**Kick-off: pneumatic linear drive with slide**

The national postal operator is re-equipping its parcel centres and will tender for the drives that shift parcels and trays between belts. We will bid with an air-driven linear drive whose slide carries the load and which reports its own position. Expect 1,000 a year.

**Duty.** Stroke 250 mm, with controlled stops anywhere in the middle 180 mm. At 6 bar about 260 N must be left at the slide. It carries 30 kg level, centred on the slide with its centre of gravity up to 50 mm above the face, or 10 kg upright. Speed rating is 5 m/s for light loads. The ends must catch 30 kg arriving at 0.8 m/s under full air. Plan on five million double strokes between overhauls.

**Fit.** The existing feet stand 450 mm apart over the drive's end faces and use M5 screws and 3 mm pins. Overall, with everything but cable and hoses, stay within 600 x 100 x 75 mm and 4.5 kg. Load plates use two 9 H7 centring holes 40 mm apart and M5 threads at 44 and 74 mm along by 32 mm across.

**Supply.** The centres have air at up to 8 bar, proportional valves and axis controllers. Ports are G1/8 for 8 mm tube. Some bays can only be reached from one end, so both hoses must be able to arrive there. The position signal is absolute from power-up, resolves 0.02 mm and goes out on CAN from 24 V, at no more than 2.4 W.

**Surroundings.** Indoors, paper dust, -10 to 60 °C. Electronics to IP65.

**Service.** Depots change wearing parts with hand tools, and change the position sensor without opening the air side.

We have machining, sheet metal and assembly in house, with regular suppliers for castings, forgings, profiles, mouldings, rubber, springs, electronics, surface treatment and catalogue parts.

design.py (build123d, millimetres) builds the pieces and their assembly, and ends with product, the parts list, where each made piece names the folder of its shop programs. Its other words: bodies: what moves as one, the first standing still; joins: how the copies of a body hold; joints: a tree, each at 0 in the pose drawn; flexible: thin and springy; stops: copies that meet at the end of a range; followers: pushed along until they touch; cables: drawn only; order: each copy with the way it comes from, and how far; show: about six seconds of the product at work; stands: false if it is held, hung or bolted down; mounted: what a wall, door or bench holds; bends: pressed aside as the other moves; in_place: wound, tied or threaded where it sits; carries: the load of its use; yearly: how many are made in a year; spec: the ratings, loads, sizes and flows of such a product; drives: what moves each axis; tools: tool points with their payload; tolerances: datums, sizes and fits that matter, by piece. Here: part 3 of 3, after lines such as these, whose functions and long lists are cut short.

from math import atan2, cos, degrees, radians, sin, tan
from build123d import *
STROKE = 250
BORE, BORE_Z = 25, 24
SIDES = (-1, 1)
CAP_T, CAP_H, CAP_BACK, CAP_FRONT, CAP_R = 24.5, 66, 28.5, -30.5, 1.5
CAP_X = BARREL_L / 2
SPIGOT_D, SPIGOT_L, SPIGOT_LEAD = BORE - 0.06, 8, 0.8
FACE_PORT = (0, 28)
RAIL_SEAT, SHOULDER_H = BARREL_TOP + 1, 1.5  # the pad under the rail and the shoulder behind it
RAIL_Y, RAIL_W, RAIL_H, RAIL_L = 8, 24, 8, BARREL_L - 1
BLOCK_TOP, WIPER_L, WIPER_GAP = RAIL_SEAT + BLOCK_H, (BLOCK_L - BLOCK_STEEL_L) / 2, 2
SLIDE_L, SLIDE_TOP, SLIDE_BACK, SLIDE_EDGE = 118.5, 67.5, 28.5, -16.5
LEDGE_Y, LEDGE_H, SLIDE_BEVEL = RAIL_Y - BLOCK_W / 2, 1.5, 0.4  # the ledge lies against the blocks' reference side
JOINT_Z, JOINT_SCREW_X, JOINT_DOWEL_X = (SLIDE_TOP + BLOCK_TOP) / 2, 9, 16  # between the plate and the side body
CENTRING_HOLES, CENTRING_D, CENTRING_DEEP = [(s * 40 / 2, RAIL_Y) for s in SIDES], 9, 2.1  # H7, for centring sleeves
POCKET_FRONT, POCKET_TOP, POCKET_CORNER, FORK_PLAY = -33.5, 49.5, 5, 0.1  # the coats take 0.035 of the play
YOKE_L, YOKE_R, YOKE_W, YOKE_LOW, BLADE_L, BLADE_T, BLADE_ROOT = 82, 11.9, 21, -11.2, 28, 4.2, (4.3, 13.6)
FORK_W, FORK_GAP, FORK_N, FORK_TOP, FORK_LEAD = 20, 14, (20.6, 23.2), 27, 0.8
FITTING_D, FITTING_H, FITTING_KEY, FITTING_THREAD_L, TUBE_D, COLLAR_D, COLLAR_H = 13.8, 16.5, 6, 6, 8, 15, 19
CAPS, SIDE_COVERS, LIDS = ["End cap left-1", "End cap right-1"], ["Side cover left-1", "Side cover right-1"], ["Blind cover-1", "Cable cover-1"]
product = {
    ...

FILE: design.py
    "spec": {
        "grams": 3800,
        "volts": 24,
        "watts": 2.4,
        "ip": 65,  # of the encoder; slot and guide are only covered against dust
        "celsius": [-10, 60],
        "mates": [[cap, "G1/8"] for cap in CAPS],
        "work": [{"drive": "stroke", "by": "fluid", "out": "stroke", "travel": STROKE, "newtons": 260, "rated": 295}],  # less friction
        "loads": [{"in": "Barrel-1", "bar": 8}, {"joint": "stroke", "newtons": 393}],
        "flows": [{"of": "air", "bar": 6, "in": [s * (CAP_X + CAP_T + FITTING_H - 6), *FACE_PORT],
                   "out": [s * (CAP_X - SPIGOT_L - 5), 0, BORE_Z], "bore": 5} for s in SIDES],
    },
    "tolerances": {
        "Barrel": {"general": "ISO 2768-mK", "datums": [[0, RAIL_Y, RAIL_SEAT], [0, RAIL_Y + RAIL_W / 2, RAIL_SEAT + 1], [CAP_X, 18, 22]],
                   "features": [{"at": [0, 0, BORE_Z - BORE / 2], "size": "H9", "position": 0.2, "ra": 0.4}]},
        "Slide": {"general": "ISO 2768-mK", "datums": [[0, RAIL_Y, BLOCK_TOP], [0, LEDGE_Y, BLOCK_TOP - LEDGE_H / 2]],
                  "features": [{"at": [x, y, SLIDE_TOP - 1], "d": CENTRING_D, "size": "H7", "position": 0.06} for x, y in CENTRING_HOLES]},
        "Side body": {"general": "ISO 2768-mK", "datums": [[0, SLIDE_EDGE, JOINT_Z], [-(BLADE_L + FORK_PLAY) / 2, SLIDE_EDGE - 2, POCKET_TOP - 2]],
                      "features": [{"at": [(BLADE_L + FORK_PLAY) / 2, SLIDE_EDGE - 2, POCKET_TOP - 2], "place": 0.025}]},
        "Yoke": {"general": "ISO 2768-mK", "datums": [[-BLADE_L / 2, 0, sum(FORK_N) / 2]],
                 "features": [{"at": [BLADE_L / 2, 0, sum(FORK_N) / 2], "place": 0.025}]},
    },
}
